**Kick-off: twin-track rover base for the Antarctic plateau**

Our polar research group needs an unmanned, battery-driven base on two tracks. It will tow a trailer with a camera and ground-penetrating radar, to map meteorites and find crevasses before people cross. We build one this year, in our own workshop, and our own people will run and repair it.

**Work**
- Tow a 200 kg trailer at 0.7 m/s or more, and up and down 10 degree slopes. Take rolling resistance as 0.1 of the weight.
- Supply is 48 V and total drive power 1.5 kW. We want 1.5 hours of towing on level snow per charge.
- If the trailer jams, full pull must break nothing.
- Ground pressure at most 4 kPa. Hard snow ridges reach 70 mm and must not ground the base.

**Limits**
- At most 2.5 m long, 1.2 m wide and 300 kg, without trailer.
- Air down to -30 °C. Batteries and electronics must stay above -20 °C.

**Interfaces**
- The trailer couples by an upright 25 mm drop pin, about 200 mm above the snow, and must swing 50 degrees each way. It has one seven-core cable.
- The base carries a computer, satellite positioning, a radio link and a video camera.

**Safety and service**
- A person on either side, or one with a radio transmitter, must be able to stop it. A lost stop signal must stop it too.
- Battery ventilation follows EN 62485-2.
- A dead rover must be towable.
- At camp, with hand tools and a small hoist, we must be able to change one track and leave the other as it is.

**Making**
The workshop has general machining, sheet metal, welding, plastics, printing, painting and electronics assembly. Outside suppliers cover castings, forgings, mouldings, springs, heat treatment, plating, circuit boards and vehicle and transmission parts.

## Design

## What the slope and a jammed trailer ask

At the mass limit, rover and trailer weigh 500 kg. On 10 degrees they need 500 × 9.81 × (sin 10° + 0.1 cos 10°) = 1,335 N, or 667 N a track.

A bought snowmobile track, 430 mm wide with a 44.45 mm pitch, runs on 14-tooth sprockets of 99 mm pitch radius. Each drive shaft therefore needs 66 Nm. A 750 W motor gives 2.39 Nm at 3,000 rpm. Through 40:1 at about 75% efficiency that is 72 Nm, or 727 N a track. Speed is 75 rpm × 0.622 m = 0.78 m/s.

Peak torque is 150 Nm a side, so a jammed trailer sees 2 × 150 / 0.099 = 3.0 kN. This is the design load of the hitch.

Steering is by speed difference. The ground contact is 0.97 m long and the tracks stand 0.515 m apart, so tight turns will draw on peak torque.

## Choices at the limits

| Question | Chosen | Alternative, and why it loses |
|---|---|---|
| What carries the weight | Six road wheels a side | Slide rails: at a friction of 0.15, 300 kg costs 441 N. Only 1,454 - 1,335 = 119 N is spare |
| 40:1 reduction | 20:1 worm, then 2:1 chain | One 40:1 worm at about 65%: 62 Nm, below the 66 needed |
| Place of the motors | Inside the track loops | Between the tracks: 120 mm motor flanges don't fit the 85 mm gap, and would displace the single central beam |
| Tensioning | Sprung arm held by a cam | Springs alone: reversing overpowers them (below) |
| Track mounting | Separate rods into the beam from each side | Rods right through the rover: changing one track loosens the other |

## Riding over ridges

On each side, two trailing arms and a pair of rails form a parallelogram. Two coil-over dampers lie on its diagonal. Their whole stroke would give 80 mm of rise and leave 112 - 80 = 32 mm over the snow, too little for a ridge. A 50 mm packer under each bump stop therefore ends the free rise at 26 mm. The sleeve round the rubber has room for 25 × (1 - (40² - 12²) / (44² - 12²)) = 4.7 mm of squeeze, which brings the rise to about 30 mm. The dampers' springs of 7 mm wire give about 14.5 N/mm each. With 50 mm of preload they push 1.45 kN together, against about 1.0 kN needed along the dampers at rest, before track tension. The rover thus rides near the top of its travel.

The idler reaches up to 557 mm ahead of the front arm's foot. If one idler wheel takes half of 250 kg at 1.5 g (1,840 N), its axle presses the near rail with about 2,370 N, since the wheel stands outside both rails. The 6 mm rail bends most at its first lightening window: 2,370 × 509 / 9,250 = 130 MPa. That is why the rail is 108 mm deep there.

## A track that keeps its length

Closing the suspension shortens the path round the wheels, so an arm with two toothed wheels takes up the upper run. Two torsion springs give about 120 Nm when wound by 60 degrees.

In reverse at peak pull, the track bends by about 38 degrees over the arm's tip and presses 2 × 1,514 × sin 19° = 986 N down on it. At 446 mm this is 440 Nm, far more than the springs hold. A quadrant on the arm therefore bears on a roller between the rails. Its cam edge lets the arm stand no lower than the height at which the loop keeps its length.

Screws set the idler over 198 mm. Backing it off gives slack to fit the endless track. In the driving position about 23 mm remains for stretch.

## Beam, cross tubes and hitch

A 110 × 45 × 3 beam runs between the tracks. Eight 25 mm tubes span from it towards the side members and carry both undercarriages. Folded 3 mm walls close the frame.

The drawbar falls by 12 degrees to a leaning hitch tube, in which a hollow pin turns in bronze bushes. The tow bow swings 60 degrees each way and leaves about 37 mm behind the tube for the drop pin. At the drawbar's first hole, a straight pull gives 3,000 × 69 / 6,500 + 3,000 / 451 = 38 MPa. The bow, of 8 × 25 flat bar, sees roughly 160 MPa (0.3 × 3,000 × 46.5 / 267).

## Warm batteries that may gas

Four 12 V 45 Ah sealed lead batteries give 2.16 kWh. They stand in an insulated box ahead of the tracks. About 0.84 m² of 15 mm foam loses 2.2 W/K, and the phenolic posts under the load a little more. Two 20 W mats therefore hold 40 / 2.5 = 16 K above the air.

Each bay has 12 cells. EN 62485-2 asks for 28 × 0.05 × 12 × 8 × 45 / 1,000 = 6.05 cm² of opening, and the four 19 × 8 mm windows of a breather give 6.08. The walls of the electronics chassis press into the foam and shut the gas out.

## Making one

With one rover to build, nothing gets a mould or die. Most shapes come from sheet, tube and bar.

| Pieces | Material | Process |
|---|---|---|
| Frame walls, bulkhead, motor trays | S235 | Laser cut; folded except the bulkhead |
| Beam, drawbar, arm legs | S235 tube | Sawn, drilled or coped |
| Stubs, sleeves, hitch tube, arm tubes | S355 | Turned; welded-in seats finished after welding |
| Pivot tubes | 42CrMo4 | Turned from quenched and tempered tube |
| Drive shafts, wheel and idler axles, chain wheels | C45 | Turned, the drive shafts from hexagon bar; chain wheels milled and broached |
| Quadrants, idler carriers | S355 | Laser cut |
| Rails | 6061-T6 | Laser cut |
| Sprockets, tension wheels | HDPE | Turned, milled |
| Road and idler wheels | PA6 | Turned, milled |
| Pivot bushes, return wheels | Acetal | Turned |
| Chain cases | PA12 | Printed; four like halves make two |
| Box, lid, cradles | 5052 | Laser cut, folded |
| Lining | Closed-cell foam | Laser cut |

Tracks, motors with brake and encoder, reducers, chains, dampers, bearings and electrical units are bought. The ball bearings are sealed and have low-temperature grease.

## Cables and the stop loop

Motor, brake, encoder and trailer cables run inside the beam and leave through grommets. None crosses a moving joint. Leads to the lid have a loop, so that it lifts for unplugging.

The radio stop's relay and three buttons, one on the lid and one on each side, lie in series with the contactor coil and both brakes. Opening any of them cuts the drivers and lets the brakes close.

## Building it and changing a track

1. Weld and paint the frame; fit the hitch.
2. Set up each side's drive and undercarriage on a jig, with the idler backed off, and slip the track over from the side.
3. Lower the unit into its bay 16.5 mm off its place. This clears the 15 mm deep bearing seat. Slide it onto the beam.
4. Fit spacers faced to the bay as welded, then tie rods and bearing holder.
5. Run out and lock the idler. Fit box, batteries, cables and lid.
6. Test every stop with the tracks raised. Left and right plugs of one job are alike, so check their sides too.

A track is changed by the same steps, one side only.

## Check against the brief

- **Towing 200 kg, 0.7 m/s:** met, 0.78 m/s at rated speed.
- **10 degree slope:** pull met by calculation, 727 N against 667 N a track, as long as cold oil leaves the drive at least 69% efficient; to be tested. So is the grip: the tracks must push with 1,335 / (2,943 × cos 10°) = 0.46 of the load on them, which isn't shown for snow. Downhill, 184 N a track must be held back, well within the drives' torque. The hitch clears the foot of the slope by under 1 degree at rest. It can touch when the lugs sink in or the suspension closes, so clearance is missed there. A runner under the hitch must let it slide over the snow; its drag, and the load that it puts on the drawbar, have to be worked out.
- **48 V, 1.5 kW:** met, two 750 W motors.
- **1.5 hours:** to be tested. About 740 W on the level takes 1.1 kWh, or 51% of the rated charge, which cold lead batteries may not give at this rate.
- **Jammed trailer:** to be tested with a 3 kN pull, both straight and with the hitch swung aside, which bends the drawbar sideways.
- **Ground pressure:** met on average, 2,943 N / 0.83 m² = 3.5 kPa at 300 kg. Under the idlers it is still open: the batteries stand ahead of the tracks, and a centre of mass 22 mm ahead of the contact's middle already gives 4 kPa there. Its place must be worked out.
- **70 mm ridges:** clearance met at rest, with 128 mm under the trailer socket's box, or 112 mm once the 16 mm lugs have sunk in. Met at full bump too, where 112 - 30 = 82 mm remains. The short travel makes knocks harder: each side's springs take 57 J before the bump stops, so a free fall of 57 J / 1,226 N - 26 mm, or about 20 mm, already reaches them. What a higher fall does to the rails must still be calculated.
- **Size:** met, 2.23 × 1.04 m over tow bow and stop buttons.
- **Mass:** to be tested. The design mass is 250 kg, but the pieces may add up to 280 kg, so the rover must be weighed.
- **-30 °C:** to be tested. The mats should hold about -14 °C, before losses through the breathers. Missed for the encoders and the GPS antenna, which stand outside the box unheated; they need heaters, which aren't in the model yet.
- **Trailer coupling, cable and swing:** met on level ground, with the bow about 210 mm up, or 194 mm once the lugs have sunk in, a seven-pole socket and 60 degrees each way. To be tested at the foot of a 10 degree slope: the drop pin has about 12 mm to spare, of which its tilt takes 23 × tan 10° = 4.1 mm between the bow and the tube's rim, 23 mm higher. A bow 10 mm shorter would leave only 2 mm for a tilt that takes 4.6 mm.
- **Computer, positioning, radio, camera:** met; all have places in or on the box.
- **Stops:** met by the circuit, with a radio receiver that is bought together with its hand transmitter and opens its relay when the signal is lost; to be tested with the tracks raised.
- **Ventilation:** only just met by calculation, 6.08 against 6.05 cm²; the bought breathers must be measured. The mats' thermostats switch inside the bays, so they must be ordered gas-tight.
- **Dead towing:** a latching lever opens each brake. The track then drives the worm backwards, so the drag is to be tested.
- **One-sided track change:** met by the layout; to be tried in the workshop, with only the camp's hand tools and hoist.

I have yet to put the runner and the heaters for the encoders and the GPS antenna into the model below. Both hold up the release: without the runner the rover can hang up at the foot of a slope, and without the heaters these parts get colder than the brief allows. The calculation of the rails holds it up too, because a bent rail can stop the rover.

design.py (build123d, millimetres) builds the pieces and their assembly, and ends with product, the parts list, where each made piece names the folder of its shop programs. Its other words: bodies: what moves as one, the first standing still; joins: how the copies of a body hold; joints: a tree, each at 0 in the pose drawn; stops: copies that meet at the end of a range; loops: pins that close a linkage; couples: gears, screws, belts and cables; rolls: how it runs on the floor; springs: their two ends; cables: drawn only; order: each copy with the way it comes from, and how far; show: about six seconds of the product at work; along: threaded on before the wire is fixed; carries: the load of its use; yearly: how many are made in a year; spec: the ratings, loads, sizes and flows of such a product; drives: what moves each axis. Part 1 of 4:

FILE: design.py
"""Antarctic twin-track rover base. x runs across, y forward from the hitch end, z up."""
import math
from collections import defaultdict
from contextlib import contextmanager
from functools import cache

from build123d import *


BASE = (Align.CENTER, Align.CENTER, Align.MIN)
EDGE = 0.5  # lead-in chamfer
EDGE_BREAK = 0.3  # milled on the cut edges of the long sheet pieces that a hand meets; the small ones are tumbled
LEFT, RIGHT = SIDES = (-1, 1)
NAME = {LEFT: "left", RIGHT: "right"}


def polar(radius, angle):
    return Vector(radius * math.cos(math.radians(angle)), radius * math.sin(math.radians(angle)))


def heading(v):
    return math.degrees(math.atan2(v.Y, v.X))


# ---- Frame. Points of the side view are Vector(y, z).
FRAME_H, WALL, LIP, WIDE_LIP, WIDE_LIP_L = 140, 3, 16, 31, 880
FRAME_TOP, FRAME_L, BULKHEAD_Y, BULKHEAD_T = 350, 1812, 1568, 2
FRAME_LOW = FRAME_TOP - FRAME_H
SPINE_W, SPINE_H, BAY = 45, 110, 470
INNER = SPINE_W / 2 + BAY
OUTER = INNER + WALL
TRACK_X = (SPINE_W + BAY) / 2
BAY_GAP, UNIT_SHIFT = 18, 16.5  # left at each end of what spans a bay: a track unit is lowered so far off its place, and slid onto the spine
SPAN = BAY - 2 * BAY_GAP
BEAM_HOLE, SPINE_HOLE_Y = 20, 88
SLEEVE_D, SLEEVE_L = 70, 75
CRUSH_D, STUB_D, STUB_L = 30, 18, 8  # its face backs the bushes and spacers on a pivot tube
SLEEVE_HOLE, CRUSH_HOLE, CRUSH_HALF = SLEEVE_D + 0.2, CRUSH_D + 0.2, SPINE_W / 2 + BAY_GAP
LOOP_Y, LOOP_R, LOOP_T, LOOP_LEG = 178, 42, 4, 8
PLUG_AT, PLUG_D, PLUG_HOLE = (276, FRAME_LOW + 68), 68, 56
SOCKET_X, SOCKET_W, SOCKET_H, SOCKET_DEEP, SOCKET_LAP, SOCKET_T = 342, 108, 82, 48, 20, 2
SOCKET_Y, SOCKET_Z, EARTH_Z = 30, FRAME_LOW - 45, FRAME_LOW - 20
CONDUIT_D, CONDUIT_X, CONDUIT_L, CONDUIT_Z = 12, 60, 225, FRAME_LOW + 8
BEARER_W, BEARER_T, SKID_T, SKID_NOSE, SKID_RISE = 40, 5, 3, 20, 60
HAND_HOLE, HAND_HOLES = (190, 64), [Vector(y, FRAME_LOW + 76) for y in (545, 1245, 1455)]  # one reaches the brake's release lever, two let snow out over the idler
M4_HOLE, M5_HOLE, M6_HOLE, M8_HOLE, M12_HOLE, PANEL_HOLE = 4.5, 5.5, 6.6, 9, 13, 22.5

# ---- Drawbar and hitch
BAR_TOP, BAR_SLOPE, BAR_HOLES = FRAME_TOP - 34, 12, (57, 142, 227)
DRAIN_D, DRAIN_AT = 6, (12, -259)  # under the drawbar's low end, beside the rib: melt water runs out before it freezes
GUSSET_X, GUSSET_W, GUSSET_L, GUSSET_T, GUSSET_RISE, GUSSET_FOLD = 48, 92, 172, 4, 13, 42
HITCH_TOP, HITCH_LEAN = Vector(-312, FRAME_TOP - 88), 22
HITCH_D, HITCH_BORE, HITCH_SEAT = 80, 70, 72
KING_D, KING_BORE, KING_HEAD, FLANGE_T = 66, 60, 70, 3
BAR_H, HITCH_L, HITCH_BUSH_L, COLLAR_D, COLLAR_H, CROSS_D, RIB_T, HITCH_SWING = 50, 70, 20, 85, 24, 10, 8, 60  # tube and collar make one column, with nothing under it
SHACKLE_T, SHACKLE_H, SHACKLE_REACH, SHACKLE_EAR, SHACKLE_RISE = 8, 25, 123, 15, 16  # the bow rises aft, and passes an upright drop pin of 25 behind the tube
SHACKLE_W = COLLAR_D + 2 * SHACKLE_T
SHACKLE_HOLE, CROSS_L = CROSS_D + 1, 100
COLLAR_TOP = HITCH_L + 3 * FLANGE_T + 0.6
CROSS_PIN = COLLAR_TOP + COLLAR_H / 2

# ---- Tracks. Heights are measured outward from the belt's inner face.
TRACK_W, WINDOW_U, WINDOW_W, PITCH, LUG_TOP = 430, 115, 42, 44.45, 22
BRIDGE_L, BRIDGE_H, CLIP_W, CLIP_T = 16, 10, 40, 1.2
BORDER_W, BORDER_H, WAVES, SEAM_W, SEAM_H, SEAM_ROWS, SEAM_ROW = 7, 1.5, 3, 3, 1, 19, {LEFT: 17, RIGHT: 5}
ROWS, BELT_T, GUIDE_U, GUIDE_H = 76, 6, 153, 18
TEETH, TOOTH_W, TOOTH_TIP_R, SPROCKET_W, SPROCKET_RIM = 14, 36, 108, 48, 8
PITCH_R = TEETH * PITCH / math.tau
RIM_R = PITCH_R - BELT_T / 2
SPROCKET_U = WINDOW_U + TOOTH_W / 2 - SPROCKET_W

# ---- Drive
DRIVE = Vector(129, FRAME_TOP - 44)  # the rear member stands nearer to the lugs than the teeth are high, so that a slack track can't jump them
HEX, JOURNAL, HOLDER_NOSE, HOLDER_REACH, HOLDER_T, HOLDER_PCR = 27, 25, 64, 33, 10, 48
HOLDER_EARS, SHIM_T = (0, 270, 180), 1
HOLDER_L = HOLDER_REACH + WALL + SHIM_T
SHAFT_BEARING, SHAFT_SEAT, SHAFT_SHOULDER = (25, 52, 15), 52.02, 44  # 6205-2RS C3, pressed on the shaft, and sliding into an H7 seat
SLEEVE_GROOVE, CLIP_PLAY = (55, 2.1), 0.1  # for a DIN 472 circlip
WHEEL_BEARING, WHEEL_BORE, CLIP_GROOVE = (20, 47, 14), 40, (49.5, 1.85)  # 6204-2RS and its DIN 472 circlip
SHAFT_JOURNAL, SHAFT_JOURNAL_L = SHAFT_BEARING[0] + 0.01, SHAFT_BEARING[2] - 0.5  # k5
HEX_PLAY, SHAFT_COLLAR_L = 0.2, 14  # sprockets and chain wheel slide on the hexagon, and collars hold them there
HEX_L = INNER - HOLDER_REACH - SLEEVE_L / 2 - 0.2
CHAIN_P, CHAIN_LINKS, WHEEL_TEETH, PINION_TEETH, ROLLER_SEAT, CHAIN_TOOTH = 12.7, 50, 30, 15, 4.3, 7.2  # ISO 606 08B-1
CHAIN_U, WHEEL_HUB, PINION_HUB, HUB_U, KEY_W, KEY_H, KEY_L = 66, 46, 40, 48, 8, 7, 18  # DIN 6885 key
KEYWAY_R, KEYWAY_W = JOURNAL / 2 + 3.3, KEY_W + 0.06
CASE_W, CASE_T, CASE_R, CASE_NOSE_R, CASE_EAR = 34, 3, 74, 42, Vector(10, 49)
REDUCER_Z, REDUCER_W, REDUCER_L, REDUCER_DOWN, WORM_DROP, WORM_RATIO = FRAME_TOP, 92, 120, 84, 50, 20
REDUCER_FEET, MOTOR_D, MOTOR_L, BRAKE_L, ENCODER_L = (80, 70), 110, 200, 42, 28
RELEASE_L = 150  # the brake's lever
MOTOR_FLANGE, MOTOR_PCD, SPIGOT = 120, 130, 110
MOTOR_SCREWS = MOTOR_PCD / math.sqrt(2)
CASE_SLEEVE, CASE_BOSS = 10, 2 * CHAIN_U - REDUCER_W
TRAY_W, TRAY_T, TRAY_END, TRAY_BOLT, TRAY_SLIDE = 116, 4, 54, 25, 8
TRAY_SKIRT, TRAY_BELLY, TRAY_TAPER, TRAY_BOLT_UP = 28, 55, (90, 160), 30

# ---- Undercarriage
PIVOT_Z, PIVOT_D, ARM_L, ARM_D, ARM_BORE, LEG, LEG_WALL, LEG_U = 262, 25, 270, 38, 28, 25, 2, 85
DAMPER_L, DAMPER_STROKE, PACKER_L = 285, 80, 50  # between its eyes; the packer ends the rise while the base still clears a ridge of 70
BUSH_D, BUSH_L, BUSH_FLANGE, FLOAT, SPACER_D = 30, 20, 2, 0.5, 32
RAIL_T, RAIL_LOW, RAIL_TOP, RAIL_END, STRIP, STRIP_Z, STRIP_Y = 6, 32, 104, 1253, 25, 25, (465, 1236)
RAIL_CREST, RAIL_RIM, RAIL_WINDOW, RAIL_WINDOW_PITCH = 140, 18, 50, 60  # a rail is deep on both sides of the front arm's foot, which the idler overhangs
BUSH_BORE = PIVOT_D + 0.35  # closes by 0.1 as it is pressed in
ROAD_D, TYRE_T, TYRE_W, TYRE_SQUEEZE, IDLER_D, WHEEL_W, WHEEL_SHOULDER, SPACER_L = 140, 8, 20, 1, 200, 24, 4, 60
ROAD_Z, IDLER_Z = LUG_TOP + ROAD_D / 2, LUG_TOP + IDLER_D / 2
ROAD = [Vector(y, ROAD_Z) for y in (470, 670, 1066)]  # the middle wheels rise behind the rear pivot
ARM_ANGLE = math.degrees(math.asin((PIVOT_Z - ROAD_Z) / ARM_L))
ARM_SPAN = polar(ARM_L, ARM_ANGLE).X + math.sqrt(DAMPER_L ** 2 - (PIVOT_Z - ROAD_Z) ** 2)
ARM_SWING, BUMP_SWING = (ARM_ANGLE - math.degrees(math.acos((ARM_SPAN ** 2 + ARM_L ** 2 - (DAMPER_L - stroke) ** 2) / (2 * ARM_SPAN * ARM_L)))
                         for stroke in (DAMPER_STROKE, DAMPER_STROKE - PACKER_L))  # over the dampers' whole stroke, and up to the bump stops
FEET = [ROAD[0], ROAD[0] + Vector(ARM_SPAN, 0)]
PIVOTS = [foot + polar(ARM_L, ARM_ANGLE) for foot in FEET]
RAIL_IN = WINDOW_U - RAIL_T / 2
RAIL_OUT = RAIL_IN + RAIL_T
ARM_HALF = RAIL_IN - FLOAT - BUSH_FLANGE
STRIP_SCREWS = [STRIP_Y[0] + 55 + 220 * k for k in range(4)]
STRIP_SCREW_Z, STRIP_SLOT, STRIP_SHRINK = 42, 12, 8  # the front screw holds a strip; the others slide in the rail as it shrinks in the cold
CARRIER_T, CARRIER_RIM, CARRIER_END, CARRIER_HEEL, IDLER_RANGE = 8, 16, 20, 196, (1268, 1466)  # over 20 is left to take up a stretched track
CLAMP_RISE, CLAMP_DROP = 3, 34  # the rear clamp bolts hold the adjuster bar, and the idler's axle passes over the front ones
CLAMPS = (Vector(1232, IDLER_Z + CLAMP_RISE), Vector(1335, IDLER_Z - CLAMP_DROP))
BLOCK, ADJUSTER_U, ADJUSTER_L, ADJUSTER_PITCH, AXLE_D, DIMPLE = 30, 50, 260, 1.75, 28, 4
AXLE_THREAD, TAP_DRILL, WHEEL_SPACER = 25, 10.2, (25, 21)  # M12
WHEEL_JOURNAL, IDLER_JOURNAL = (t + SPACER_L + WHEEL_BEARING[2] for t in (RAIL_T, CARRIER_T))
DAMPER_U, EYE_W, EYE_D, DAMPER_D, SEAT_T, BUMPER_L = 40, 16, 34, 40, 8, 25  # the eye passes the seat ring's thread
COIL_D, COIL_WIRE, COIL_TURNS, COIL_L, COIL_PRELOAD, COIL_START, ROD_HEAD = 62, 7, 10, 195, 50, 30, 34
COIL_PILOT, PILOT_L = COIL_D - 2 * COIL_WIRE - 1, 5  # centres the spring on each seat
BOSS_U = DAMPER_U + EYE_W / 2 + FLOAT + BUSH_FLANGE

TENSION, TENSION_L, TENSION_U, TENSION_RANGE = Vector(880, FRAME_TOP - 54), 464, 70, (16, 64)
LIFT = {LEFT: TENSION_RANGE[1], RIGHT: TENSION_RANGE[0]}
UPPER_RUN = {LEFT: (-2, -330), RIGHT: (38, 430)}  # the angle at which the track leaves its sprockets, and the radius of its bow
PEG_R, PEG_D, PEG_L, QUADRANT_T, QUADRANT_HUB, QUADRANT_CORNER = 170, 12, 360, 8, 30, 7
CAM_D, CAM_W, CAM_OVERRUN = 100, 20, 3  # the roller; the cam serves the dampers' whole stroke, and runs on for so many degrees
RETURN_D, RETURN_PLAY = 130, 0.3  # the wheels that carry the upper run
SPRING_WIRE, SPRING_R, SPRING_TURNS, SPRING_PITCH, SPRING_U, SPRING_FREE, SPRING_TAIL = 9, 27, 6, 10, 98, 76, 20
TIP = {s: TENSION + polar(TENSION_L, 180 - LIFT[s]) for s in SIDES}

# ---- Insulated box and what it holds: a vented bay for two batteries at each end, and the electrics shut off between them
BOX_L, BOX_W, BOX_H, BOX_T, PAD_T, LID_SKIRT, LID_PLAY, PAN_GAP = 980, 236, 228, 2, 3, 22, 0.5, 0.3
FOAM, SQUEEZE = 15, 1  # soft closed-cell polyethylene of 30 kg/m3, which a hand presses shut
BATTERY, BATTERY_PLAY, BATTERY_GAP, POST_Y, POST_H = (165, 197, 170), 0.5, 12, 70, 12
BOX_Y, BOX_Z = (BULKHEAD_Y + BULKHEAD_T + FRAME_L - WALL) / 2, FRAME_LOW + PAD_T
ROOM_L, ROOM_W, ROOM_Z = BOX_L - 2 * (BOX_T + FOAM), BOX_W - 2 * (BOX_T + FOAM), BOX_Z + BOX_T + FOAM
LID_TOP = BOX_Z + BOX_H + 2 * BOX_T
LINING_H = LID_TOP - BOX_T - FOAM + SQUEEZE - ROOM_Z  # the lid's foam seals on the lining's rim and on the chassis
CRADLE_H, MAT_T, MAT_LEAD_Y, HOLD_DOWN, HOLD_DOWN_Y, STUD_L = 16, 1.5, 66, (44, 124, 3), 54, 190
CRADLE_L, CRADLE_W = (size + 2 * (BATTERY_PLAY + BOX_T) for size in (2 * BATTERY[0] + BATTERY_GAP, BATTERY[1]))
CRADLE_X, BATTERY_Z = (ROOM_L - CRADLE_L - 1) / 2, ROOM_Z + BOX_T + MAT_T
BATTERY_X = [s * CRADLE_X + e * (BATTERY[0] + BATTERY_GAP) / 2 for s in SIDES for e in SIDES]
CHASSIS_L, CHASSIS_T, CHASSIS_FEET = ROOM_L - 2 * CRADLE_L - 4, 3, 60
LINK_Z, LEAD_Y = BATTERY_Z + BATTERY[2] + 7, 28
BEARER_X = (-CRADLE_X, -CHASSIS_FEET, CHASSIS_FEET, CRADLE_X)
MOUNT_Y, LID_SCREW_X, LID_SCREW_DOWN, NUT_ROOM = (-82, 82), (-400, 0, 400), 8, 38
SWITCH_X, SWITCH_Z, SWITCH_DEEP, PLUG_DEEP = {"Isolator": -50, "Charge socket": 50}, FRAME_TOP + 32, 45, 35  # in the box's back, where no obstacle meets them
MAST_X, MAST_Y, LID_STOP, DUCT_Z, DUCT_D = (-420, -320, -220, -160), -42, (-85, 0), FRAME_TOP - 28, 38
VENT_D, VENT_BORE, VENT_HEAD, VENT_ROOM, INLET_Z, OUTLET_Y = 32, 28, 42, 52, ROOM_Z + 36, 50  # EN 62485-2: 6 cm2 in and out for each bay
OUTLETS = {"motor": Vector(549, FRAME_TOP - 29), "brake": Vector(594, FRAME_TOP - 22), "encoder": Vector(632, FRAME_TOP - 17)}
# Size, place on the chassis and terminals of each unit
DRIVER, DRIVER_AT = (80, 80, 35), [(-56, -30), (56, -30)]
DRIVER_POSTS = {"motor plus": (-8, -25), "motor minus": (8, -25), "plus": (-4, 25), "minus": (22, 25), "signal": (28, -5)}
CONVERTER, CONVERTER_AT, CONVERTER_POSTS = (80, 50, 30), (-63, 45), {"plus": (28, 12), "minus": (28, -12), "out 1": (8, -12), "out 2": (8, 12)}
CONTACTOR, CONTACTOR_AT, CONTACTOR_POSTS = (50, 45, 55), (24, 45), {"out": (-14, -8), "in": (14, -8), "coil": (0, 12)}
FUSE, FUSE_AT, FUSE_POSTS = (44, 26, 30), (80, 55), {"in": (-12, 0), "out": (12, 0)}
BRANCH, BRANCH_AT, BRANCH_POSTS = (44, 36, 20), (76, 118), {"feed": (-12, 0), "charge": (12, -9), "converter": (12, 9)}
COMPUTER, COMPUTER_AT = (110, 76, 40), (20, 108)
COMPUTER_POSTS = {"supply": (40, -20), "serial": (10, -20), "trailer": (-25, -20), "mast 0": (-40, 20), "mast 1": (-22, 20), "mast 2": (-4, 20)}
RADIO, RADIO_AT = (60, 24, 18), (-30, 54)
RADIO_POSTS = {"supply": (20, 0), "loop in": (0, -7), "loop out": (0, 7), "mast 3": (-22, 0)}  # the relay's contact lies between the two loop posts
BOARD, BOARD_T, BOARD_AT, BOARD_HOLES, STANDOFF = (130, 84), 1.6, (-32, 108), (120, 74), 8
PLUGS = {"supply": (-46, -32), "coil": (-28, -32), "heater": (-10, -32), "left driver": (8, -32), "right driver": (27, -32), "serial": (42, -32),
         "stop": (-46, 32), "left brake": (-28, 32), "right brake": (-10, 32), "left encoder": (14, 32), "right encoder": (38, 32)}


# ---- The paths of tracks and chains
def wrap(wheels):
    """Arcs and straights (start, heading, length, radius) of a loop that runs clockwise round (centre, radius)s; a negative radius sags."""
    after = wheels[1:] + wheels[:1]
    leave = [heading(b - a) + math.degrees(math.asin(round((q - r) / (b - a).length, 9))) for (a, r), (b, q) in zip(wheels, after)]
    runs = []
    for k, ((centre, r), (next_centre, q)) in enumerate(zip(wheels, after)):
        turn = math.copysign(1, r) * (leave[k - 1] - leave[k]) % 360
        runs.append((centre + polar(r, leave[k - 1] + 90), leave[k - 1], abs(r) * math.radians(turn), r))
        start = centre + polar(r, leave[k] + 90)
        straight = (next_centre + polar(q, leave[k] + 90) - start).length
        if straight > 0.01:
            runs.append((start, leave[k], straight, 0))
    return runs


def along(runs, distance, out=0):
    """The place so far along a loop and so far outside it, with x along the loop."""
    for start, angle, length, r in runs:
        if distance <= length + 1e-6:
            break
        distance -= length
    turned = angle - math.degrees(distance / r) if r else angle
    point = start - polar(r, angle + 90) + polar(r, turned + 90) if r else start + polar(distance, angle)
    return Location(point + polar(out, turned + 90), (0, 0, turned))


def taut(loop, length, y):
    """The y at which a wheel takes up a loop of that length."""
    for _ in range(25):
        y += (length - sum(run[2] for run in loop(y))) / 2
    return y


def track_loop(side, idler_y):
    leave, bow = UPPER_RUN[side]
    return wrap([(DRIVE, PITCH_R), (DRIVE + polar(PITCH_R - bow, leave + 90), bow), (TIP[side], PITCH_R),
                 (Vector(idler_y, IDLER_Z), (IDLER_D + BELT_T) / 2), (ROAD[0], (ROAD_D + BELT_T) / 2)])


def chain_loop(reducer_y):
    return wrap([(DRIVE, WHEEL_TEETH * CHAIN_P / math.tau), (Vector(reducer_y, REDUCER_Z), PINION_TEETH * CHAIN_P / math.tau)])


def facing(places, centre):
    """The angle from a wheel's centre to the nearest bridge or roller that lies on it."""
    return heading(min((p.position - centre for p in places), key=lambda v: v.length))


def rails_at(swing):
    """How far the rails have moved when the suspension is closed by that angle."""
    return polar(ARM_L, ARM_ANGLE) - polar(ARM_L, ARM_ANGLE - swing)


def lift_at(swing):
    """The angle of the tension arm at which the driving track keeps its length."""
    def length(shift, lift):
        return sum(run[2] for run in wrap([(DRIVE, PITCH_R), (TENSION + polar(TENSION_L, 180 - lift), PITCH_R),
                                           (IDLER[RIGHT] + shift, (IDLER_D + BELT_T) / 2), (ROAD[0] + shift, (ROAD_D + BELT_T) / 2)]))
    lift, whole = TENSION_RANGE[0], length(Vector(), TENSION_RANGE[0])
    for _ in range(12):
        lift += (whole - length(rails_at(swing), lift)) / 7
    return lift


IDLER = {s: Vector(taut(lambda y: track_loop(s, y), ROWS * PITCH, IDLER_RANGE[0]), IDLER_Z) for s in SIDES}
TRACK = {s: track_loop(s, IDLER[s].X) for s in SIDES}
BRIDGES = {s: [along(TRACK[s], PITCH * k, -BELT_T / 2) for k in range(ROWS)] for s in SIDES}
SHAFT_TURN = heading(BRIDGES[RIGHT][0].position - DRIVE)
REDUCER = Vector(taut(chain_loop, CHAIN_LINKS * CHAIN_P, 300), REDUCER_Z)
CHAIN = chain_loop(REDUCER.X)
CHAIN_START = (CHAIN[0][1] + 90 - SHAFT_TURN) % (360 / WHEEL_TEETH) / 360 * WHEEL_TEETH * CHAIN_P
ROLLERS = [along(CHAIN, CHAIN_START + CHAIN_P * k) for k in range(CHAIN_LINKS)]
CENTRES, CHAIN_ANGLE = (REDUCER - DRIVE).length, heading(REDUCER - DRIVE)
TRAY_Z = REDUCER_Z - REDUCER_DOWN
TRAY_BOLTS = [Vector(REDUCER.X + e * TRAY_BOLT, TRAY_Z + TRAY_BOLT_UP) for e in SIDES]
SIDE_STOP = Vector(REDUCER.X, TRAY_Z - 30)  # a stop button on each side of the hitch end, with its body under the motor's tray
RUN_START, RUN_ANGLE, *_ = max(TRACK[RIGHT], key=lambda run: run[2])
RETURN = RUN_START + polar((RETURN_D + BELT_T) / 2, RUN_ANGLE - 90)
RETURN += polar((TENSION.Y - RETURN.Y) / math.sin(math.radians(RUN_ANGLE)), RUN_ANGLE)  # under the upper run, level with the arm's pivot
TIES = [PIVOTS[0], TENSION, RETURN, PIVOTS[1]]
MOTOR_Y = REDUCER.X + REDUCER_L / 2 + 12


# ---- Sketches and features that several pieces share
def enclosed(runs, out=0):
    """What a loop encloses."""
    starts = [along([run], 0, out).position for run in runs]
    with BuildSketch() as sketch:
        with BuildLine():
            for run, a, b in zip(runs, starts, starts[1:] + starts[:1]):
                ThreePointArc(a, along([run], run[2] / 2, out).position, b) if run[3] else Line(a, b)
        make_face()
    return sketch.sketch


def band(runs, inner, outer):
    with BuildSketch() as sketch:
        add(enclosed(runs, outer))
        add(enclosed(runs, inner), mode=Mode.SUBTRACT)
    return sketch.sketch


def channel(width, height, t):
    """A bent U: its outside lies on y = 0, and its inside radius is one thickness."""
    with BuildSketch() as sketch:
        with Locations((0, height + 2 * t)):
            RectangleRounded(width, 2 * height + 4 * t, 2 * t)
            RectangleRounded(width - 2 * t, 2 * height + 2 * t, t, mode=Mode.SUBTRACT)
        Rectangle(width, height, align=(Align.CENTER, Align.MIN), mode=Mode.INTERSECT)
    return sketch.sketch


def box_section(width, height, wall):
    with BuildSketch() as sketch:
        RectangleRounded(width, height, 2 * wall)
        RectangleRounded(width - 2 * wall, height - 2 * wall, wall, mode=Mode.SUBTRACT)
    return sketch.sketch


def window(inner, outer, count, spoke, corner):
    """One opening of a spoked wheel, on the x axis."""
    half = [r * math.tan(math.pi / count) - spoke / 2 / math.cos(math.pi / count) for r in (inner, outer)]
    with BuildSketch() as sketch:
        Polygon((inner, -half[0]), (outer, -half[1]), (outer, half[1]), (inner, half[0]), align=None)
        fillet(sketch.vertices(), corner)
    return sketch.sketch


def tooth_gap():
    """The gap of a track wheel in which a clip lies, on the x axis."""
    root, top = RIM_R - CLIP_T - 0.05, TOOTH_TIP_R + 8
    with BuildSketch() as sketch:
        Polygon((root, -12), (top, -22), (top, 22), (root, 12), align=None)
        fillet(sketch.vertices().group_by(Axis.X)[0], 5.5)
    return sketch.sketch


def chain_teeth(count):
    """A roller chain sprocket with a roller's seat on the x axis."""
    radius, flank, tip = CHAIN_P / 2 / math.sin(math.pi / count), CHAIN_P - ROLLER_SEAT, 4
    with BuildSketch() as sketch:
        with BuildLine():
            for k in range(count):
                angle = 360 * k / count
                a, b, chord = polar(radius, angle), polar(radius, angle + 360 / count), angle + 90 + 180 / count
                rise = math.degrees(math.asin(tip / flank))
                tips = b - polar(flank, chord + rise), a + polar(flank, chord - rise)
                ThreePointArc(a - polar(ROLLER_SEAT, chord - 360 / count), polar(radius - ROLLER_SEAT, angle), a + polar(ROLLER_SEAT, chord))
                RadiusArc(a + polar(ROLLER_SEAT, chord), tips[0], -flank)
                Line(*tips)
                RadiusArc(tips[1], b - polar(ROLLER_SEAT, chord), -flank)
        make_face()
    return sketch.sketch


def hull(a, a_radius, b, b_radius):
    """Two circles and the tangents between them."""
    return enclosed(wrap([(a, a_radius), (b, b_radius)]))


def turned(*points):
    """The half section of a round piece, from (diameter, z)s."""
    with BuildSketch(Plane.XZ) as sketch:
        Polygon(*[(d / 2, z) for d, z in points], align=None)
    return sketch.sketch


TAPPED = [(0, AXLE_THREAD + 11), (TAP_DRILL, AXLE_THREAD + 9), (TAP_DRILL, AXLE_THREAD), (12, AXLE_THREAD), (12, 0)]


def axle(d, half, journal, seat=WHEEL_BEARING[0] - 0.02):
    """Shoulders at half to each side, a journal beyond each, and an M12 thread in each end."""
    tip = half + journal - 0.3
    end = [*[(d, tip - deep) for d, deep in TAPPED], (seat - 2, tip), (seat, tip - 1), (seat, half), (d - 2 * EDGE, half), (d, half - EDGE)]
    with BuildPart() as part:
        revolve(turned(*end, *[(d, -z) for d, z in end[::-1]]), Axis.Z)
    return part.part


def bearing_seat(start, width):
    """The bore of a wheel, from its far face back: lead-in, groove for a DIN 472 circlip, seat for a 6204, shoulder."""
    seat, end = WHEEL_BEARING[1] - 0.08, start + WHEEL_BEARING[2]
    groove, back = CLIP_GROOVE[0], end + CLIP_GROOVE[1]
    return [(seat + 2, width), (seat, width - 1), (seat, back), (groove, back), (groove, end), (seat, end), (seat, start), (WHEEL_BORE, start), (WHEEL_BORE, 0)]


def tube(outside, bore, length):
    with BuildPart() as part:
        Cylinder(outside / 2, length, align=BASE)
        Hole(bore / 2)
    return part.part


def plate(length, width, t, holes=()):
    """A flat blank about the origin, with (x, y, diameter) holes."""
    with BuildPart() as part:
        Box(length, width, t, align=BASE)
        for x, y, d in holes:
            with Locations((x, y)):
                Cylinder(d / 2, t, align=BASE, mode=Mode.SUBTRACT)
    return part.part


def lipped_wall(start, end, ear):
    """A wall of the frame along x, with its inner face on z = 0 and its lip folded outward at the top. The lip runs on past both ends by ear."""
    with BuildPart() as part:
        with BuildSketch(Plane.YZ.offset(start)):
            with Locations((FRAME_H, 0)):
                RectangleRounded(2 * FRAME_H, 4 * LIP, 2 * WALL, align=(Align.MAX, Align.MIN))
            with Locations((FRAME_H - WALL, WALL)):
                RectangleRounded(2 * FRAME_H, 4 * LIP, WALL, align=(Align.MAX, Align.MIN), mode=Mode.SUBTRACT)
            Rectangle(FRAME_H, LIP, align=Align.MIN, mode=Mode.INTERSECT)
        extrude(amount=end - start)
        with Locations((start - ear, FRAME_H - WALL, 2 * WALL)):
            Box(end - start + 2 * ear, WALL, LIP - 2 * WALL, align=Align.MIN)
    return part.part


def pan(length, width, height, t):
    """Four flanges folded up from a floor, with relieved, nearly closed corners."""
    with BuildPart() as part:
        extrude(Plane.YZ * channel(width, height, t), amount=length / 2 - 2 * t, both=True)
        extrude(Plane.XZ * channel(length, height, t), amount=width / 2 - 2 * t, both=True)
        with Locations(*[(0, e * (width - t) / 2, 2 * t) for e in SIDES]):
            Box(length - 2 * (t + PAN_GAP), t, height - 2 * t, align=BASE)
        with Locations(*[(e * (length - t) / 2, 0, 2 * t) for e in SIDES]):
            Box(t, width - 2 * (t + PAN_GAP), height - 2 * t, align=BASE)
    return part.part


# ---- Frame
@cache
def make_rear_member():
    with BuildPart() as part:
        add(lipped_wall(-OUTER, OUTER, LIP - WALL))
        with Locations((0, FRAME_H - WALL / 2, LIP)):
            Box(WIDE_LIP_L, WALL, WIDE_LIP - LIP, align=BASE)
        with Locations((PLUG_AT[0], PLUG_AT[1] - FRAME_LOW)):
            Hole(PLUG_HOLE / 2)
    return part.part


@cache
def make_front_member():
    return lipped_wall(-OUTER, OUTER, LIP - WALL)


@cache
def make_right_side_member():
    holes = {HOLDER_NOSE + 0.3: [DRIVE], M8_HOLE: [DRIVE + polar(HOLDER_PCR, a) for a in HOLDER_EARS], M12_HOLE: TIES + TRAY_BOLTS, PANEL_HOLE: [SIDE_STOP]}
    with BuildPart() as part:
        add(lipped_wall(WALL, FRAME_L - WALL, 2 * WALL - 0.5))
        for d, points in holes.items():
            with Locations(*[p - Vector(0, FRAME_LOW) for p in points]):
                Cylinder(d / 2, WALL, align=BASE, mode=Mode.SUBTRACT)
        with BuildSketch(), Locations(*[p - Vector(0, FRAME_LOW) for p in HAND_HOLES]):
            SlotOverall(*HAND_HOLE)
        extrude(amount=WALL, mode=Mode.SUBTRACT)
    return part.part


@cache
def make_left_side_member():
    with BuildPart() as part:
        mirror(make_right_side_member(), Plane.YZ)
    return part.part


@cache
def make_bulkhead():
    holes = [(0, DUCT_Z, DUCT_D), *[(s * CRADLE_X, INLET_Z, VENT_ROOM) for s in SIDES]]
    return plate(2 * INNER, FRAME_H, BULKHEAD_T, [(x, z - FRAME_LOW - FRAME_H / 2, d) for x, z, d in holes])


@cache
def make_spine():
    """The central beam, drawn in the side view."""
    with BuildPart() as part:
        extrude(Plane.YZ.offset(WALL) * Pos(FRAME_TOP - SPINE_H / 2, 0) * box_section(SPINE_H, SPINE_W, WALL), amount=BULKHEAD_Y - WALL)
        for d, points in ((SLEEVE_HOLE, [DRIVE]), (CRUSH_HOLE, TIES + TRAY_BOLTS), (BEAM_HOLE, OUTLETS.values())):
            with Locations(*points):
                Cylinder(d / 2, SPINE_W, mode=Mode.SUBTRACT)
        with Locations((SPINE_HOLE_Y, FRAME_TOP), *[(y, FRAME_TOP - SPINE_H) for y in (SOCKET_Y, SIDE_STOP.X)]):
            Cylinder(BEAM_HOLE / 2, 4 * WALL, rotation=(90, 0, 0), mode=Mode.SUBTRACT)
    return part.part


@cache
def make_bearing_sleeve():
    """One bore seats both shafts' inner bearings, each against a circlip."""
    seat, face, (groove, wide) = SHAFT_SEAT, SLEEVE_L / 2, SLEEVE_GROOVE
    clip = face - SHAFT_BEARING[2] + CLIP_PLAY
    end = [(seat, clip - wide), (groove, clip - wide), (groove, clip), (seat, clip), (seat, face - EDGE), (seat + 2 * EDGE, face), (SLEEVE_D - 2, face), (SLEEVE_D, face - 1)]
    with BuildPart() as part:
        revolve(turned(*end, *[(d, -z) for d, z in end[::-1]]), Axis.Z)
    return part.part


@cache
def make_crush_sleeve():
    """Stands clear of its welds on both sides of the spine, and has a thread for each tray's own bolt."""
    end = [*[(d, CRUSH_HALF - deep) for d, deep in TAPPED], (CRUSH_D - 2 * EDGE, CRUSH_HALF), (CRUSH_D, CRUSH_HALF - EDGE)]
    with BuildPart() as part:
        revolve(turned(*end, *[(d, -z) for d, z in end[::-1]]), Axis.Z)
    return part.part


@cache
def make_pivot_stub():
    """Welded through the spine; each end has a pilot for a pivot tube and a thread for its tie rod."""
    return axle(CRUSH_D, CRUSH_HALF, STUB_L, STUB_D - 0.2)


@cache
def make_bay_spacer():
    """Closes the gap at the side member; it is faced longer or shorter to suit the bay as welded."""
    return tube(CRUSH_D, M12_HOLE, BAY_GAP)


@cache
def make_conduit():
    """Keeps the trailer's cable off the right track."""
    return tube(CONDUIT_D, CONDUIT_D - 3, CONDUIT_L)


@cache
def make_lifting_loop():
    """Lifts the hitch end; the whole rover is slung under its frame."""
    with BuildPart() as part:
        with BuildSketch():
            with Locations((0, -LOOP_R + LOOP_LEG)):
                SlotCenterToCenter(2 * LOOP_R, 2 * LOOP_R, rotation=90)
                SlotCenterToCenter(2 * LOOP_R, 2 * (LOOP_R - LOOP_T), rotation=90, mode=Mode.SUBTRACT)
            Rectangle(4 * LOOP_R, 2 * LOOP_R, align=(Align.CENTER, Align.MIN), mode=Mode.INTERSECT)
        extrude(amount=SPINE_W / 2 - WALL / 2, both=True)
    return part.part


@cache
def make_bearer():
    return plate(BEARER_W, 2 * (FRAME_L - BOX_Y), BEARER_T, [(0, y, M6_HOLE) for y in MOUNT_Y])


@cache
def make_skid_plate():
    """Lies under the bearers, and turns up in front of them."""
    t, half = SKID_T, FRAME_L - BOX_Y
    with BuildPart() as part:
        add(plate(2 * INNER, 2 * half, t, [(x, y, M6_HOLE) for x, y in MOUNTS]))
        revolve(part.faces().sort_by(Axis.Y)[-1], Axis((0, half, 2 * t), (1, 0, 0)), SKID_RISE)
        extrude(part.faces().filter_by(GeomType.PLANE).sort_by(Axis.Y)[-1], amount=SKID_NOSE)
    return part.part


@cache
def make_socket_box():
    """Its face lies on z = 0, its bottom at y = 0; bottom and sides fold forward."""
    t = SOCKET_T
    with BuildPart() as part:
        extrude(Plane.XZ.offset(-2 * t) * channel(SOCKET_W, SOCKET_DEEP, t), amount=-(SOCKET_H - 2 * t - 2))
        extrude(Plane.YZ * Pos(SOCKET_H, 0) * channel(2 * SOCKET_H, SOCKET_DEEP, t), amount=SOCKET_W / 2 - 2 * t, both=True)
        split(bisect_by=Plane.XZ.offset(-SOCKET_H - SOCKET_LAP))
        with Locations((0, EARTH_Z - FRAME_LOW + SOCKET_H)):
            Hole(M5_HOLE / 2)
        with Locations(Plane.YZ.offset(SOCKET_W / 2) * Pos(SOCKET_Z - FRAME_LOW + SOCKET_H, SOCKET_Y - WALL)):
            Hole(PANEL_HOLE / 2, 2 * t)
    return part.part


# ---- Drawbar and hitch
BAR_PLACE = Location((0, 0, BAR_TOP), (BAR_SLOPE, 0, 0))
HITCH_PLACE = Location((0, HITCH_TOP.X, HITCH_TOP.Y), (HITCH_LEAN, 0, 0))
HITCH_ON_BAR = BAR_PLACE.inverse() * HITCH_PLACE
BAR_L = round(-HITCH_ON_BAR.position.Y) - 30


@cache
def make_drawbar():
    with BuildPart() as part:
        extrude(Plane.XZ * Pos(0, -BAR_H / 2) * box_section(SPINE_W, BAR_H, WALL), amount=BAR_L)
        split(bisect_by=Plane.XZ.rotated((-BAR_SLOPE, 0, 0)))
        with Locations(HITCH_ON_BAR):
            Cylinder(HITCH_D / 2, 4 * BAR_H, mode=Mode.SUBTRACT)
        with Locations(*[(0, -y) for y in BAR_HOLES]):
            Hole(BEAM_HOLE / 2, 2 * WALL)
        with Locations((*DRAIN_AT, -BAR_H)):
            Hole(DRAIN_D / 2, 2 * WALL)
    return part.part


@cache
def make_right_gusset():
    """A triangle whose top lies on z = 0, with its inner edge folded down to the drawbar."""
    t, fold = GUSSET_T, math.radians(GUSSET_FOLD)
    skirt = (GUSSET_X - SPINE_W / 2 - 2 * t * math.sin(fold)) / math.cos(fold)
    with BuildPart() as part:
        with BuildSketch():
            Polygon((0, 0), (0, -GUSSET_L), (GUSSET_W, -4), (GUSSET_W, 0), align=None)
        extrude(amount=-t)
        with BuildSketch(Plane.YZ):
            Rectangle(GUSSET_L, t, align=Align.MAX)
        revolve(axis=Axis((0, 0, -2 * t), (0, -1, 0)), revolution_arc=GUSSET_FOLD)
        with BuildSketch(Plane(Location((0, 0, -2 * t), (0, -GUSSET_FOLD, 0))).offset(t)):
            Polygon((0, 0), (-skirt, -4), (-skirt, -GUSSET_L - 12), (0, -GUSSET_L), align=None)
        extrude(amount=t)
    return part.part


@cache
def make_left_gusset():
    with BuildPart() as part:
        mirror(make_right_gusset(), Plane.YZ)
    return part.part


@cache
def make_hitch_tube():
    end = [(HITCH_BORE, HITCH_BUSH_L + 1), (HITCH_SEAT, HITCH_BUSH_L + 1), (HITCH_SEAT, EDGE), (HITCH_SEAT + 2 * EDGE, 0), (HITCH_D, 0)]
    with BuildPart() as part:
        revolve(turned(*end, *[(d, HITCH_L - z) for d, z in end[::-1]]), Axis.Z)
    return part.part


@cache
def make_hitch_rib():
    """Braces the tube under the drawbar; the shackle's ears stop on its foot."""
    under = HITCH_ON_BAR.inverse() * Pos(0, 0, -BAR_H)
    corner, rise = Vector(under.position.Y, under.position.Z), BAR_SLOPE - HITCH_LEAN
    root = corner + polar((HITCH_D / 2 - corner.X) / math.cos(math.radians(rise)), rise)
    foot, tube_end, clear = -COLLAR_TOP - COLLAR_H, -HITCH_L - 2 * FLANGE_T, COLLAR_D / 2 + 1
    with BuildPart() as part:
        with BuildSketch():
            Polygon(root, (HITCH_D / 2, tube_end + 1), (clear, tube_end), (clear, foot), (clear + 15, foot), root + polar(70, rise) - Vector(0, 8), root + polar(70, rise), align=None)
        extrude(amount=RIB_T / 2, both=True)
    return part.part


@cache
def make_hitch_bush():
    seat = HITCH_SEAT + 0.095
    with BuildPart() as part:
        revolve(turned((KING_D, -HITCH_BUSH_L), (seat - 2 * EDGE, -HITCH_BUSH_L), (seat, EDGE - HITCH_BUSH_L), (seat, 0), (HITCH_D, 0),
                       (HITCH_D, FLANGE_T), (KING_D + 2 * EDGE, FLANGE_T), (KING_D, FLANGE_T - EDGE)), Axis.Z)
    return part.part


@cache
def make_hitch_pin():
    shank, end = KING_D - 0.25, -COLLAR_TOP - COLLAR_H
    with BuildPart() as part:
        revolve(turned((KING_BORE, 0), (KING_BORE, end), (shank - 2, end), (shank, end + 1), (shank, -FLANGE_T), (KING_HEAD, -FLANGE_T), (KING_HEAD, -EDGE), (KING_HEAD - 2 * EDGE, 0)), Axis.Z)
        with Locations((0, 0, -CROSS_PIN)):
            Cylinder(CROSS_D / 2, HITCH_D, rotation=(0, 90, 0), mode=Mode.SUBTRACT)
    return part.part


@cache
def make_hitch_collar():
    with BuildPart() as part:
        Cylinder(COLLAR_D / 2, COLLAR_H)
        Hole(KING_D / 2)
        chamfer(part.edges().filter_by(GeomType.CIRCLE), EDGE)
        Cylinder(CROSS_D / 2, 2 * HITCH_D, rotation=(0, 90, 0), mode=Mode.SUBTRACT)
    return part.part


@cache
def make_tow_shackle():
    """A round bow of flat bar for the trailer's hook or drop pin, welded to the collar."""
    with BuildPart() as part:
        with BuildSketch():
            SlotOverall(2 * SHACKLE_REACH, SHACKLE_W, rotation=90)
            SlotOverall(2 * (SHACKLE_REACH - SHACKLE_T), COLLAR_D, rotation=90, mode=Mode.SUBTRACT)
            with Locations((0, SHACKLE_EAR)):
                Rectangle(SHACKLE_W, 2 * SHACKLE_REACH, align=(Align.CENTER, Align.MAX), mode=Mode.INTERSECT)
        extrude(amount=SHACKLE_H / 2, both=True)
        Cylinder(SHACKLE_HOLE / 2, SHACKLE_W, rotation=(0, 90, 0), mode=Mode.SUBTRACT)
    return part.part


# ---- Tracks
def chevron(width):
    """The crest of a tread lug, with x across the track."""
    return [(f * width, y) for f, y in ((-0.5, 1), (-0.3, 4), (0, -4), (0.3, 4), (0.5, 1))]


def wave(width):
    return [(width * (k / WAVES / 2 - 0.5), -4 if k % 2 else 4) for k in range(2 * WAVES + 1)]


def track_row(wavy):
    """One pitch of the track: bridges, tread lugs and inner guide lugs. x runs along the track, y outward."""
    outer, middle = TRACK_W / 2 - WINDOW_U - WINDOW_W / 2, 2 * WINDOW_U - WINDOW_W
    lugs = [(e * (TRACK_W - outer) / 2, chevron(outer - 2)) for e in SIDES]
    lugs += [(0, wave(middle - 5))] if wavy else [(k * middle / 3, chevron(middle / 3 - 5)) for k in (-1, 0, 1)]
    level = lambda height: Plane((0, height, 0), (0, 0, 1), (0, 1, 0))
    with BuildPart() as part:
        with Locations(*[(0, BRIDGE_H, e * WINDOW_U) for e in SIDES]):
            for high, wide in ((BRIDGE_H, CLIP_W), (BRIDGE_H - 2, WINDOW_W + 1)):
                Box(BRIDGE_L, high, wide, align=(Align.CENTER, Align.MAX, Align.CENTER))
        for u, crest in lugs:
            for height, thick in ((BELT_T - 2, 14), (LUG_TOP, 5)):
                with BuildSketch(level(height)), Locations((u, 0)):
                    Polygon(*[(x, y - thick / 2) for x, y in crest], *[(x, y + thick / 2) for x, y in crest[::-1]], align=None)
            loft(ruled=True)
        for e in SIDES:
            for height, size in ((2, (24, 26)), (-GUIDE_H, (16, 10))):
                with BuildSketch(level(height)), Locations((e * GUIDE_U, 0)):
                    Rectangle(*size)
            loft(ruled=True)
    return part.part


@cache
def make_track(side):
    """Three rubber bands with raised borders, tied by a bridge at each pitch. Rows of three centre lugs and wavy rows alternate; the mould's segments leave seams across."""
    carcass, border = (band(TRACK[side], -BELT_T / 2, BELT_T / 2 + high) for high in (0, BORDER_H))
    near, far, rows = WINDOW_U - WINDOW_W / 2, WINDOW_U + WINDOW_W / 2, [track_row(False), track_row(True)]
    with BuildPart() as part:
        for a, b in ((-TRACK_W / 2, -far), (-near, near), (far, TRACK_W / 2)):
            extrude(Pos(0, 0, a) * carcass, amount=b - a, dir=(0, 0, 1))
            for start in (a, b - BORDER_W):
                extrude(Pos(0, 0, start) * border, amount=BORDER_W, dir=(0, 0, 1))
            with Locations(*[along(TRACK[side], PITCH * (k + SEAM_ROW[side] + 0.5), BELT_T / 2) * Pos(0, 0, (a + b) / 2) for k in range(0, ROWS, SEAM_ROWS)]):
                Box(SEAM_W, 2 * SEAM_H, b - a - BORDER_W)
        add([place * rows[k % 2] for k, place in enumerate(BRIDGES[side])], clean=False)
    return part.part


@cache
def make_track_clips(side):
    """One row of the track's steel clips."""
    with BuildPart() as clip:
        with BuildSketch():
            with Locations((0, BRIDGE_H / 2)):
                Rectangle(BRIDGE_L + 2 * CLIP_T, BRIDGE_H + 2 * CLIP_T)
                Rectangle(BRIDGE_L, BRIDGE_H, mode=Mode.SUBTRACT)
            with Locations((0, BRIDGE_H)):
                Rectangle(6, 4, mode=Mode.SUBTRACT)
        extrude(amount=CLIP_W / 2, both=True)
    cord = band(TRACK[side], -BELT_T / 2 - 0.9, -BELT_T / 2 - 0.2)
    with BuildPart() as part:
        for e in SIDES:
            extrude(Pos(0, 0, e * CLIP_W / 2) * cord, amount=1, both=True)
        add([place * clip.part for place in BRIDGES[side]], clean=False)
    return part.part


# ---- Drive
SPROCKET_WINDOW, IDLER_WINDOW, ROAD_WINDOW = (36, 76, 7, 12, 9), (36, 82, 8, 12, 6), (31, 51, 6, 10, 6)


def toothed_wheel(bore):
    """The rim carries the track's centre band, and the teeth reach into its windows."""
    step, teeth = 2 * RIM_R - 4, SPROCKET_W - TOOTH_W
    with BuildPart() as part:
        revolve(turned((2 * RIM_R, 0), (2 * RIM_R, SPROCKET_RIM), (step, SPROCKET_RIM), (step, teeth), (2 * TOOTH_TIP_R, teeth),
                       (2 * TOOTH_TIP_R, SPROCKET_W - 3), (2 * TOOTH_TIP_R - 6, SPROCKET_W), *bore), Axis.Z)
        with BuildSketch():
            with PolarLocations(0, SPROCKET_WINDOW[2]):
                add(window(*SPROCKET_WINDOW))
        extrude(amount=SPROCKET_W, mode=Mode.SUBTRACT)
        with BuildSketch(Plane.XY.offset(teeth)):
            with PolarLocations(0, TEETH):
                add(tooth_gap())
        extrude(amount=TOOTH_W, mode=Mode.SUBTRACT)
    return part.part


@cache
def make_track_sprocket():
    with BuildPart() as part:
        add(toothed_wheel([(HEX + 2, SPROCKET_W), (HEX - 1, SPROCKET_W - 1.5), (HEX - 1, 1.5), (HEX + 2, 0)]))
        with BuildSketch():
            RegularPolygon((HEX + HEX_PLAY) / 2, 6, major_radius=False)
        extrude(amount=SPROCKET_W, mode=Mode.SUBTRACT)
    return part.part


@cache
def make_drive_shaft():
    journal, long, corner = SHAFT_JOURNAL, SHAFT_JOURNAL_L, HEX / math.cos(math.pi / 6)
    end = [(0, -long), (journal - 2, -long), (journal, 1 - long), (journal, 0), (HEX + 2, 0), (corner + 1, (corner - HEX - 1) / 2)]
    with BuildPart() as part:
        revolve(turned(*end, *[(d, HEX_L - z) for d, z in end[::-1]]), Axis.Z)
        with BuildSketch(Plane.XY.offset(-long)):
            RegularPolygon(HEX / 2, 6, major_radius=False)
        extrude(amount=HEX_L + 2 * long, mode=Mode.INTERSECT)
    return part.part


SET_SCREW_Z = -10


@cache
def make_chain_wheel():
    half = SPROCKET_U - CHAIN_U
    with BuildPart() as part:
        extrude(chain_teeth(WHEEL_TEETH), amount=CHAIN_TOOTH / 2, both=True)
        Cylinder(WHEEL_HUB / 2, 2 * half)
        Hole((HEX - 1) / 2)
        with BuildSketch():
            RegularPolygon((HEX + HEX_PLAY) / 2, 6, major_radius=False)
        extrude(amount=half, both=True, mode=Mode.SUBTRACT)
        with Locations((0, WHEEL_HUB / 2, SET_SCREW_Z)):
            Cylinder(3, WHEEL_HUB - HEX + 2, rotation=(90, 0, 0), mode=Mode.SUBTRACT)
    return part.part


@cache
def make_shaft_collar():
    with BuildPart() as part:
        Cylinder(WHEEL_HUB / 2, SHAFT_COLLAR_L)
        with BuildSketch():
            RegularPolygon((HEX + HEX_PLAY) / 2, 6, major_radius=False)
        extrude(amount=SHAFT_COLLAR_L, both=True, mode=Mode.SUBTRACT)
        with Locations((0, WHEEL_HUB / 2)):
            Cylinder(3, WHEEL_HUB - HEX + 2, rotation=(90, 0, 0), mode=Mode.SUBTRACT)
    return part.part


@cache
def make_chain_pinion():
    hub = CHAIN_U - HUB_U
    with BuildPart() as part:
        extrude(chain_teeth(PINION_TEETH), amount=CHAIN_TOOTH / 2, both=True)
        with Locations((0, 0, -hub)):
            Cylinder(PINION_HUB / 2, hub, align=BASE)
        Hole(JOURNAL / 2)
        Box(KEYWAY_R, KEYWAY_W, 4 * hub, align=(Align.MIN, Align.CENTER, Align.CENTER), mode=Mode.SUBTRACT)
    return part.part


@cache
def make_chain():
    with BuildPart() as part:
        for e in SIDES:
            extrude(Pos(0, 0, e * 5.4) * band(CHAIN, -5.5, 5.5), amount=1.5, both=True)  # link plates
        with Locations(*ROLLERS):
            Cylinder(4.05, 9)
            Cylinder(2.2, 17)
    return part.part


CASE_LUGS = (-CASE_R - 5, CENTRES + CASE_NOSE_R + 5)

@cache
def make_chain_case():
    """One of two like halves; x runs from the drive shaft to the pinion. It slides with the reducer, so that the wheel's hub has a slot."""
    nose, ear = Vector(CENTRES, 0), Vector(CENTRES, 0) + CASE_EAR
    with BuildPart() as part:
        extrude(hull(Vector(), CASE_R, nose, CASE_NOSE_R), amount=CASE_W / 2, both=True)
        extrude(hull(ear, 8, ear - Vector(0, 12), 10), amount=CASE_W / 2, both=True)
        with Locations(ear):
            Cylinder(7.5, CASE_BOSS)
        with Locations(*[(x, 0) for x in CASE_LUGS]):
            Box(14, 10, 14)
        extrude(hull(Vector(), CASE_R - CASE_T, nose, CASE_NOSE_R - CASE_T), amount=CASE_W / 2 - CASE_T, both=True, mode=Mode.SUBTRACT)
        with BuildSketch():
            SlotCenterToCenter(TRAY_SLIDE, WHEEL_HUB + 3)
        extrude(amount=CASE_W, both=True, mode=Mode.SUBTRACT)
        for centre, d in ((nose, PINION_HUB + 2), (ear, CASE_SLEEVE + 0.3)):
            with Locations(centre):
                Cylinder(d / 2, 2 * CASE_W, mode=Mode.SUBTRACT)
        with Locations(*[(x, 0) for x in CASE_LUGS]):
            Cylinder(M4_HOLE / 2, 12, rotation=(90, 0, 0), mode=Mode.SUBTRACT)
        split(bisect_by=Plane.XZ, keep=Keep.BOTTOM)
    return part.part


@cache
def make_case_sleeve():
    """Takes the screw's pull off the nylon."""
    return tube(CASE_SLEEVE, CASE_SLEEVE - 3, CASE_BOSS)


def holder_flange():
    ears = [(polar(HOLDER_PCR, a), 12) for a in HOLDER_EARS]
    return enclosed(wrap([(Vector(), HOLDER_NOSE / 2 + 5), *ears]))


@cache
def make_bearing_holder():
    """A closed cartridge: its nose reaches through the side member, and its flange lies outside."""
    seat, deep, nose = SHAFT_SEAT, SHAFT_BEARING[2], HOLDER_L
    with BuildPart() as part:
        extrude(holder_flange(), amount=HOLDER_T, dir=(0, 0, -1))
        revolve(turned((0, 0), (HOLDER_NOSE, 0), (HOLDER_NOSE, nose - EDGE), (HOLDER_NOSE - 2 * EDGE, nose), (seat + 2 * EDGE, nose), (seat, nose - EDGE),
                       (seat, nose - deep), (SHAFT_SHOULDER, nose - deep), (SHAFT_SHOULDER, 2), (0, 2)), Axis.Z)
        with Locations(*[polar(HOLDER_PCR, a) for a in HOLDER_EARS]):
            Hole(M8_HOLE / 2)
    return part.part


@cache
def make_holder_shim():
    """Sets the shaft's end float; it is cut thicker or thinner to suit the bay as welded."""
    with BuildPart() as part:
        extrude(holder_flange(), amount=SHIM_T, dir=(0, 0, 1))
        Hole((HOLDER_NOSE + 1) / 2)
        with Locations(*[polar(HOLDER_PCR, a) for a in HOLDER_EARS]):
            Hole(M8_HOLE / 2)
    return part.part


@cache
def make_motor_tray():
    """Its top lies on z = 0. The skirts fold down, and are deepest under the reducer; the ends fold up, and their slots set the chain's tension."""
    t, (near, far) = TRAY_T, TRAY_TAPER
    skirt = [(near, -TRAY_BELLY), (far, -TRAY_SKIRT), (SPAN / 2, -TRAY_SKIRT), (SPAN / 2, 0)]
    with BuildPart() as part:
        extrude(Plane.YZ * Rot(0, 0, 180) * channel(TRAY_W, TRAY_BELLY, t), amount=SPAN / 2 - 2 * t, both=True)
        with BuildSketch(Plane.XZ):
            Polygon(*skirt, *[(-x, z) for x, z in skirt[::-1]], align=None)
        extrude(amount=TRAY_W, both=True, mode=Mode.INTERSECT)
        extrude(Plane.XZ * Pos(0, -t) * channel(SPAN, TRAY_END, t), amount=TRAY_W / 2 - 2 * t, both=True)
        with GridLocations(REDUCER_FEET[1], REDUCER_FEET[0], 2, 2):
            Hole(M8_HOLE / 2, t)
        with BuildSketch(Plane.YZ):
            with Locations(*[(e * TRAY_BOLT, TRAY_BOLT_UP) for e in SIDES]):
                SlotCenterToCenter(TRAY_SLIDE, M12_HOLE)
        extrude(amount=BAY, both=True, mode=Mode.SUBTRACT)
    return part.part


CASE_SCREWS = [Vector(CASE_EAR.X, e * CASE_EAR.Y).rotate(Axis.Z, CHAIN_ANGLE) for e in SIDES]
REDUCER_TAPS = [(8, (a * REDUCER_FEET[0] / 2, -REDUCER_DOWN, b * REDUCER_FEET[1] / 2), (0, 1, 0), 16) for a in SIDES for b in SIDES] + [
    (8, (MOTOR_Y - REDUCER.X, a * MOTOR_SCREWS / 2 - WORM_DROP, b * MOTOR_SCREWS / 2), (-1, 0, 0), 12) for a in SIDES for b in SIDES] + [
    (6, (p.X, p.Y, e * REDUCER_W / 2), (0, 0, -e), 14) for p in CASE_SCREWS for e in SIDES]


@cache
def make_reducer():
    """The case of a size 50 worm reducer, in the side view about its output shaft."""
    with BuildPart() as part:
        with BuildSketch():
            with Locations((0, REDUCER_L / 2)):
                RectangleRounded(REDUCER_L, REDUCER_DOWN + REDUCER_L / 2, 6, align=(Align.CENTER, Align.MAX))
        extrude(amount=REDUCER_W / 2, both=True)
        with BuildSketch(Plane.YZ.offset(REDUCER_L / 2)), Locations((-WORM_DROP, 0)):
            RectangleRounded(MOTOR_FLANGE, MOTOR_FLANGE, 12)
        extrude(amount=12)
        Cylinder(35, 24.4, mode=Mode.SUBTRACT)
        Hole(15.05)
        with Locations(Plane.YZ.offset(MOTOR_Y - REDUCER.X) * Pos(-WORM_DROP, 0)):
            CounterBoreHole(13.05, SPIGOT / 2 + 0.05, 4, 122.2)
        with Locations((0, -WORM_DROP)):
            Cylinder(15.5, 50.4, rotation=(0, 90, 0), mode=Mode.SUBTRACT)
        for d, start, way, deep in REDUCER_TAPS:
            with Locations(Plane(start, z_dir=way)):
                Cylinder(d / 2, deep, align=BASE, mode=Mode.SUBTRACT)
    return part.part


@cache
def make_reducer_worm():
    reach = MOTOR_Y - REDUCER.X
    with BuildPart() as part:
        revolve(turned((0, -reach - 50), (26, -reach - 50), (26, -reach - 25), (30, -reach - 25), (30, 25 - reach), (26, 25 - reach), (26, -4), (19, -4), (19, -42), (0, -42)), Axis.Z)
        with Locations((0, 0, -42)):
            Box(11.8, 6, 38, align=(Align.MIN, Align.CENTER, Align.MIN), mode=Mode.SUBTRACT)
    return part.part


SHAFT_END = CHAIN_U + CHAIN_TOOTH / 2 - 0.3


@cache
def make_reducer_shaft():
    """Worm wheel and output shaft."""
    with BuildPart() as part:
        revolve(turned((0, -REDUCER_W / 2), (30, -REDUCER_W / 2), (30, -12), (69, -12), (69, 12), (30, 12), (30, HUB_U), (JOURNAL, HUB_U), (JOURNAL, SHAFT_END),
                       (8, SHAFT_END), (8, SHAFT_END - 22), (0, SHAFT_END - 22)), Axis.Z)
        with Locations((JOURNAL / 2 - 4, 0, HUB_U + 2)):
            Box(KEY_H, KEY_W, KEY_L, align=(Align.MIN, Align.CENTER, Align.MIN), mode=Mode.SUBTRACT)
    return part.part


@cache
def make_key():
    with BuildPart() as part:
        Box(KEY_H, KEY_W, KEY_L, align=(Align.MIN, Align.CENTER, Align.MIN))
    return part.part


GLAND_R = {"motor": 64, "brake": 56, "encoder": 40}


def gland(lead):
    with BuildPart() as part:
        with Locations((GLAND_R[lead] - 6, 0, OUTLETS[lead].X - MOTOR_Y)):
            Cylinder(9 if lead == "motor" else 6, 12, rotation=(0, 90, 0))
    return part.part


@cache
def make_motor():
    with BuildPart() as part:
        with BuildSketch():
            RectangleRounded(MOTOR_FLANGE, MOTOR_FLANGE, 12)
            with GridLocations(MOTOR_SCREWS, MOTOR_SCREWS, 2, 2):
                Circle(M8_HOLE / 2, mode=Mode.SUBTRACT)
        extrude(amount=10)
        revolve(turned((0, -3.5), (SPIGOT, -3.5), (SPIGOT, 5), (MOTOR_D, 10), (MOTOR_D, MOTOR_L - 3), (MOTOR_D - 6, MOTOR_L), (0, MOTOR_L)), Axis.Z)
        add(gland("motor"))
        Hole(10.05)
        with Locations((0, 0, 24.8)):
            Cylinder(36, MOTOR_L - 49.6, align=BASE, mode=Mode.SUBTRACT)
    return part.part


@cache
def make_motor_rotor():
    """Keyed shaft, armature, commutator, brake disc and encoder disc."""
    brake, disc = MOTOR_L + 10, MOTOR_L + BRAKE_L + 10
    with BuildPart() as part:
        revolve(turned((0, -40), (19, -40), (19, 0), (20, 0), (20, 25), (70, 25), (70, MOTOR_L - 60), (44, MOTOR_L - 55), (44, MOTOR_L - 25), (20, MOTOR_L - 25),
                       (20, brake), (76, brake), (76, brake + 6), (12, brake + 6), (12, disc), (44, disc), (44, disc + 2), (0, disc + 2)), Axis.Z)
        with Locations((0, 0, -38)):
            Box(11.5, 6, 32, align=(Align.MIN, Align.CENTER, Align.MIN))
    return part.part


@cache
def make_brake():
    with BuildPart() as part:
        add(gland("brake"))
        with Locations((-RELEASE_L, 0, MOTOR_L + BRAKE_L - 12)):
            Box(RELEASE_L - 44, 16, 6, align=(Align.MIN, Align.CENTER, Align.CENTER))
            Cylinder(11, 36, rotation=(0, 90, 0))
        revolve(turned((21, MOTOR_L), (96, MOTOR_L), (96, MOTOR_L + BRAKE_L), (13, MOTOR_L + BRAKE_L), (13, MOTOR_L + 16.3), (78, MOTOR_L + 16.3), (78, MOTOR_L + 9.7), (21, MOTOR_L + 9.7)), Axis.Z)
    return part.part
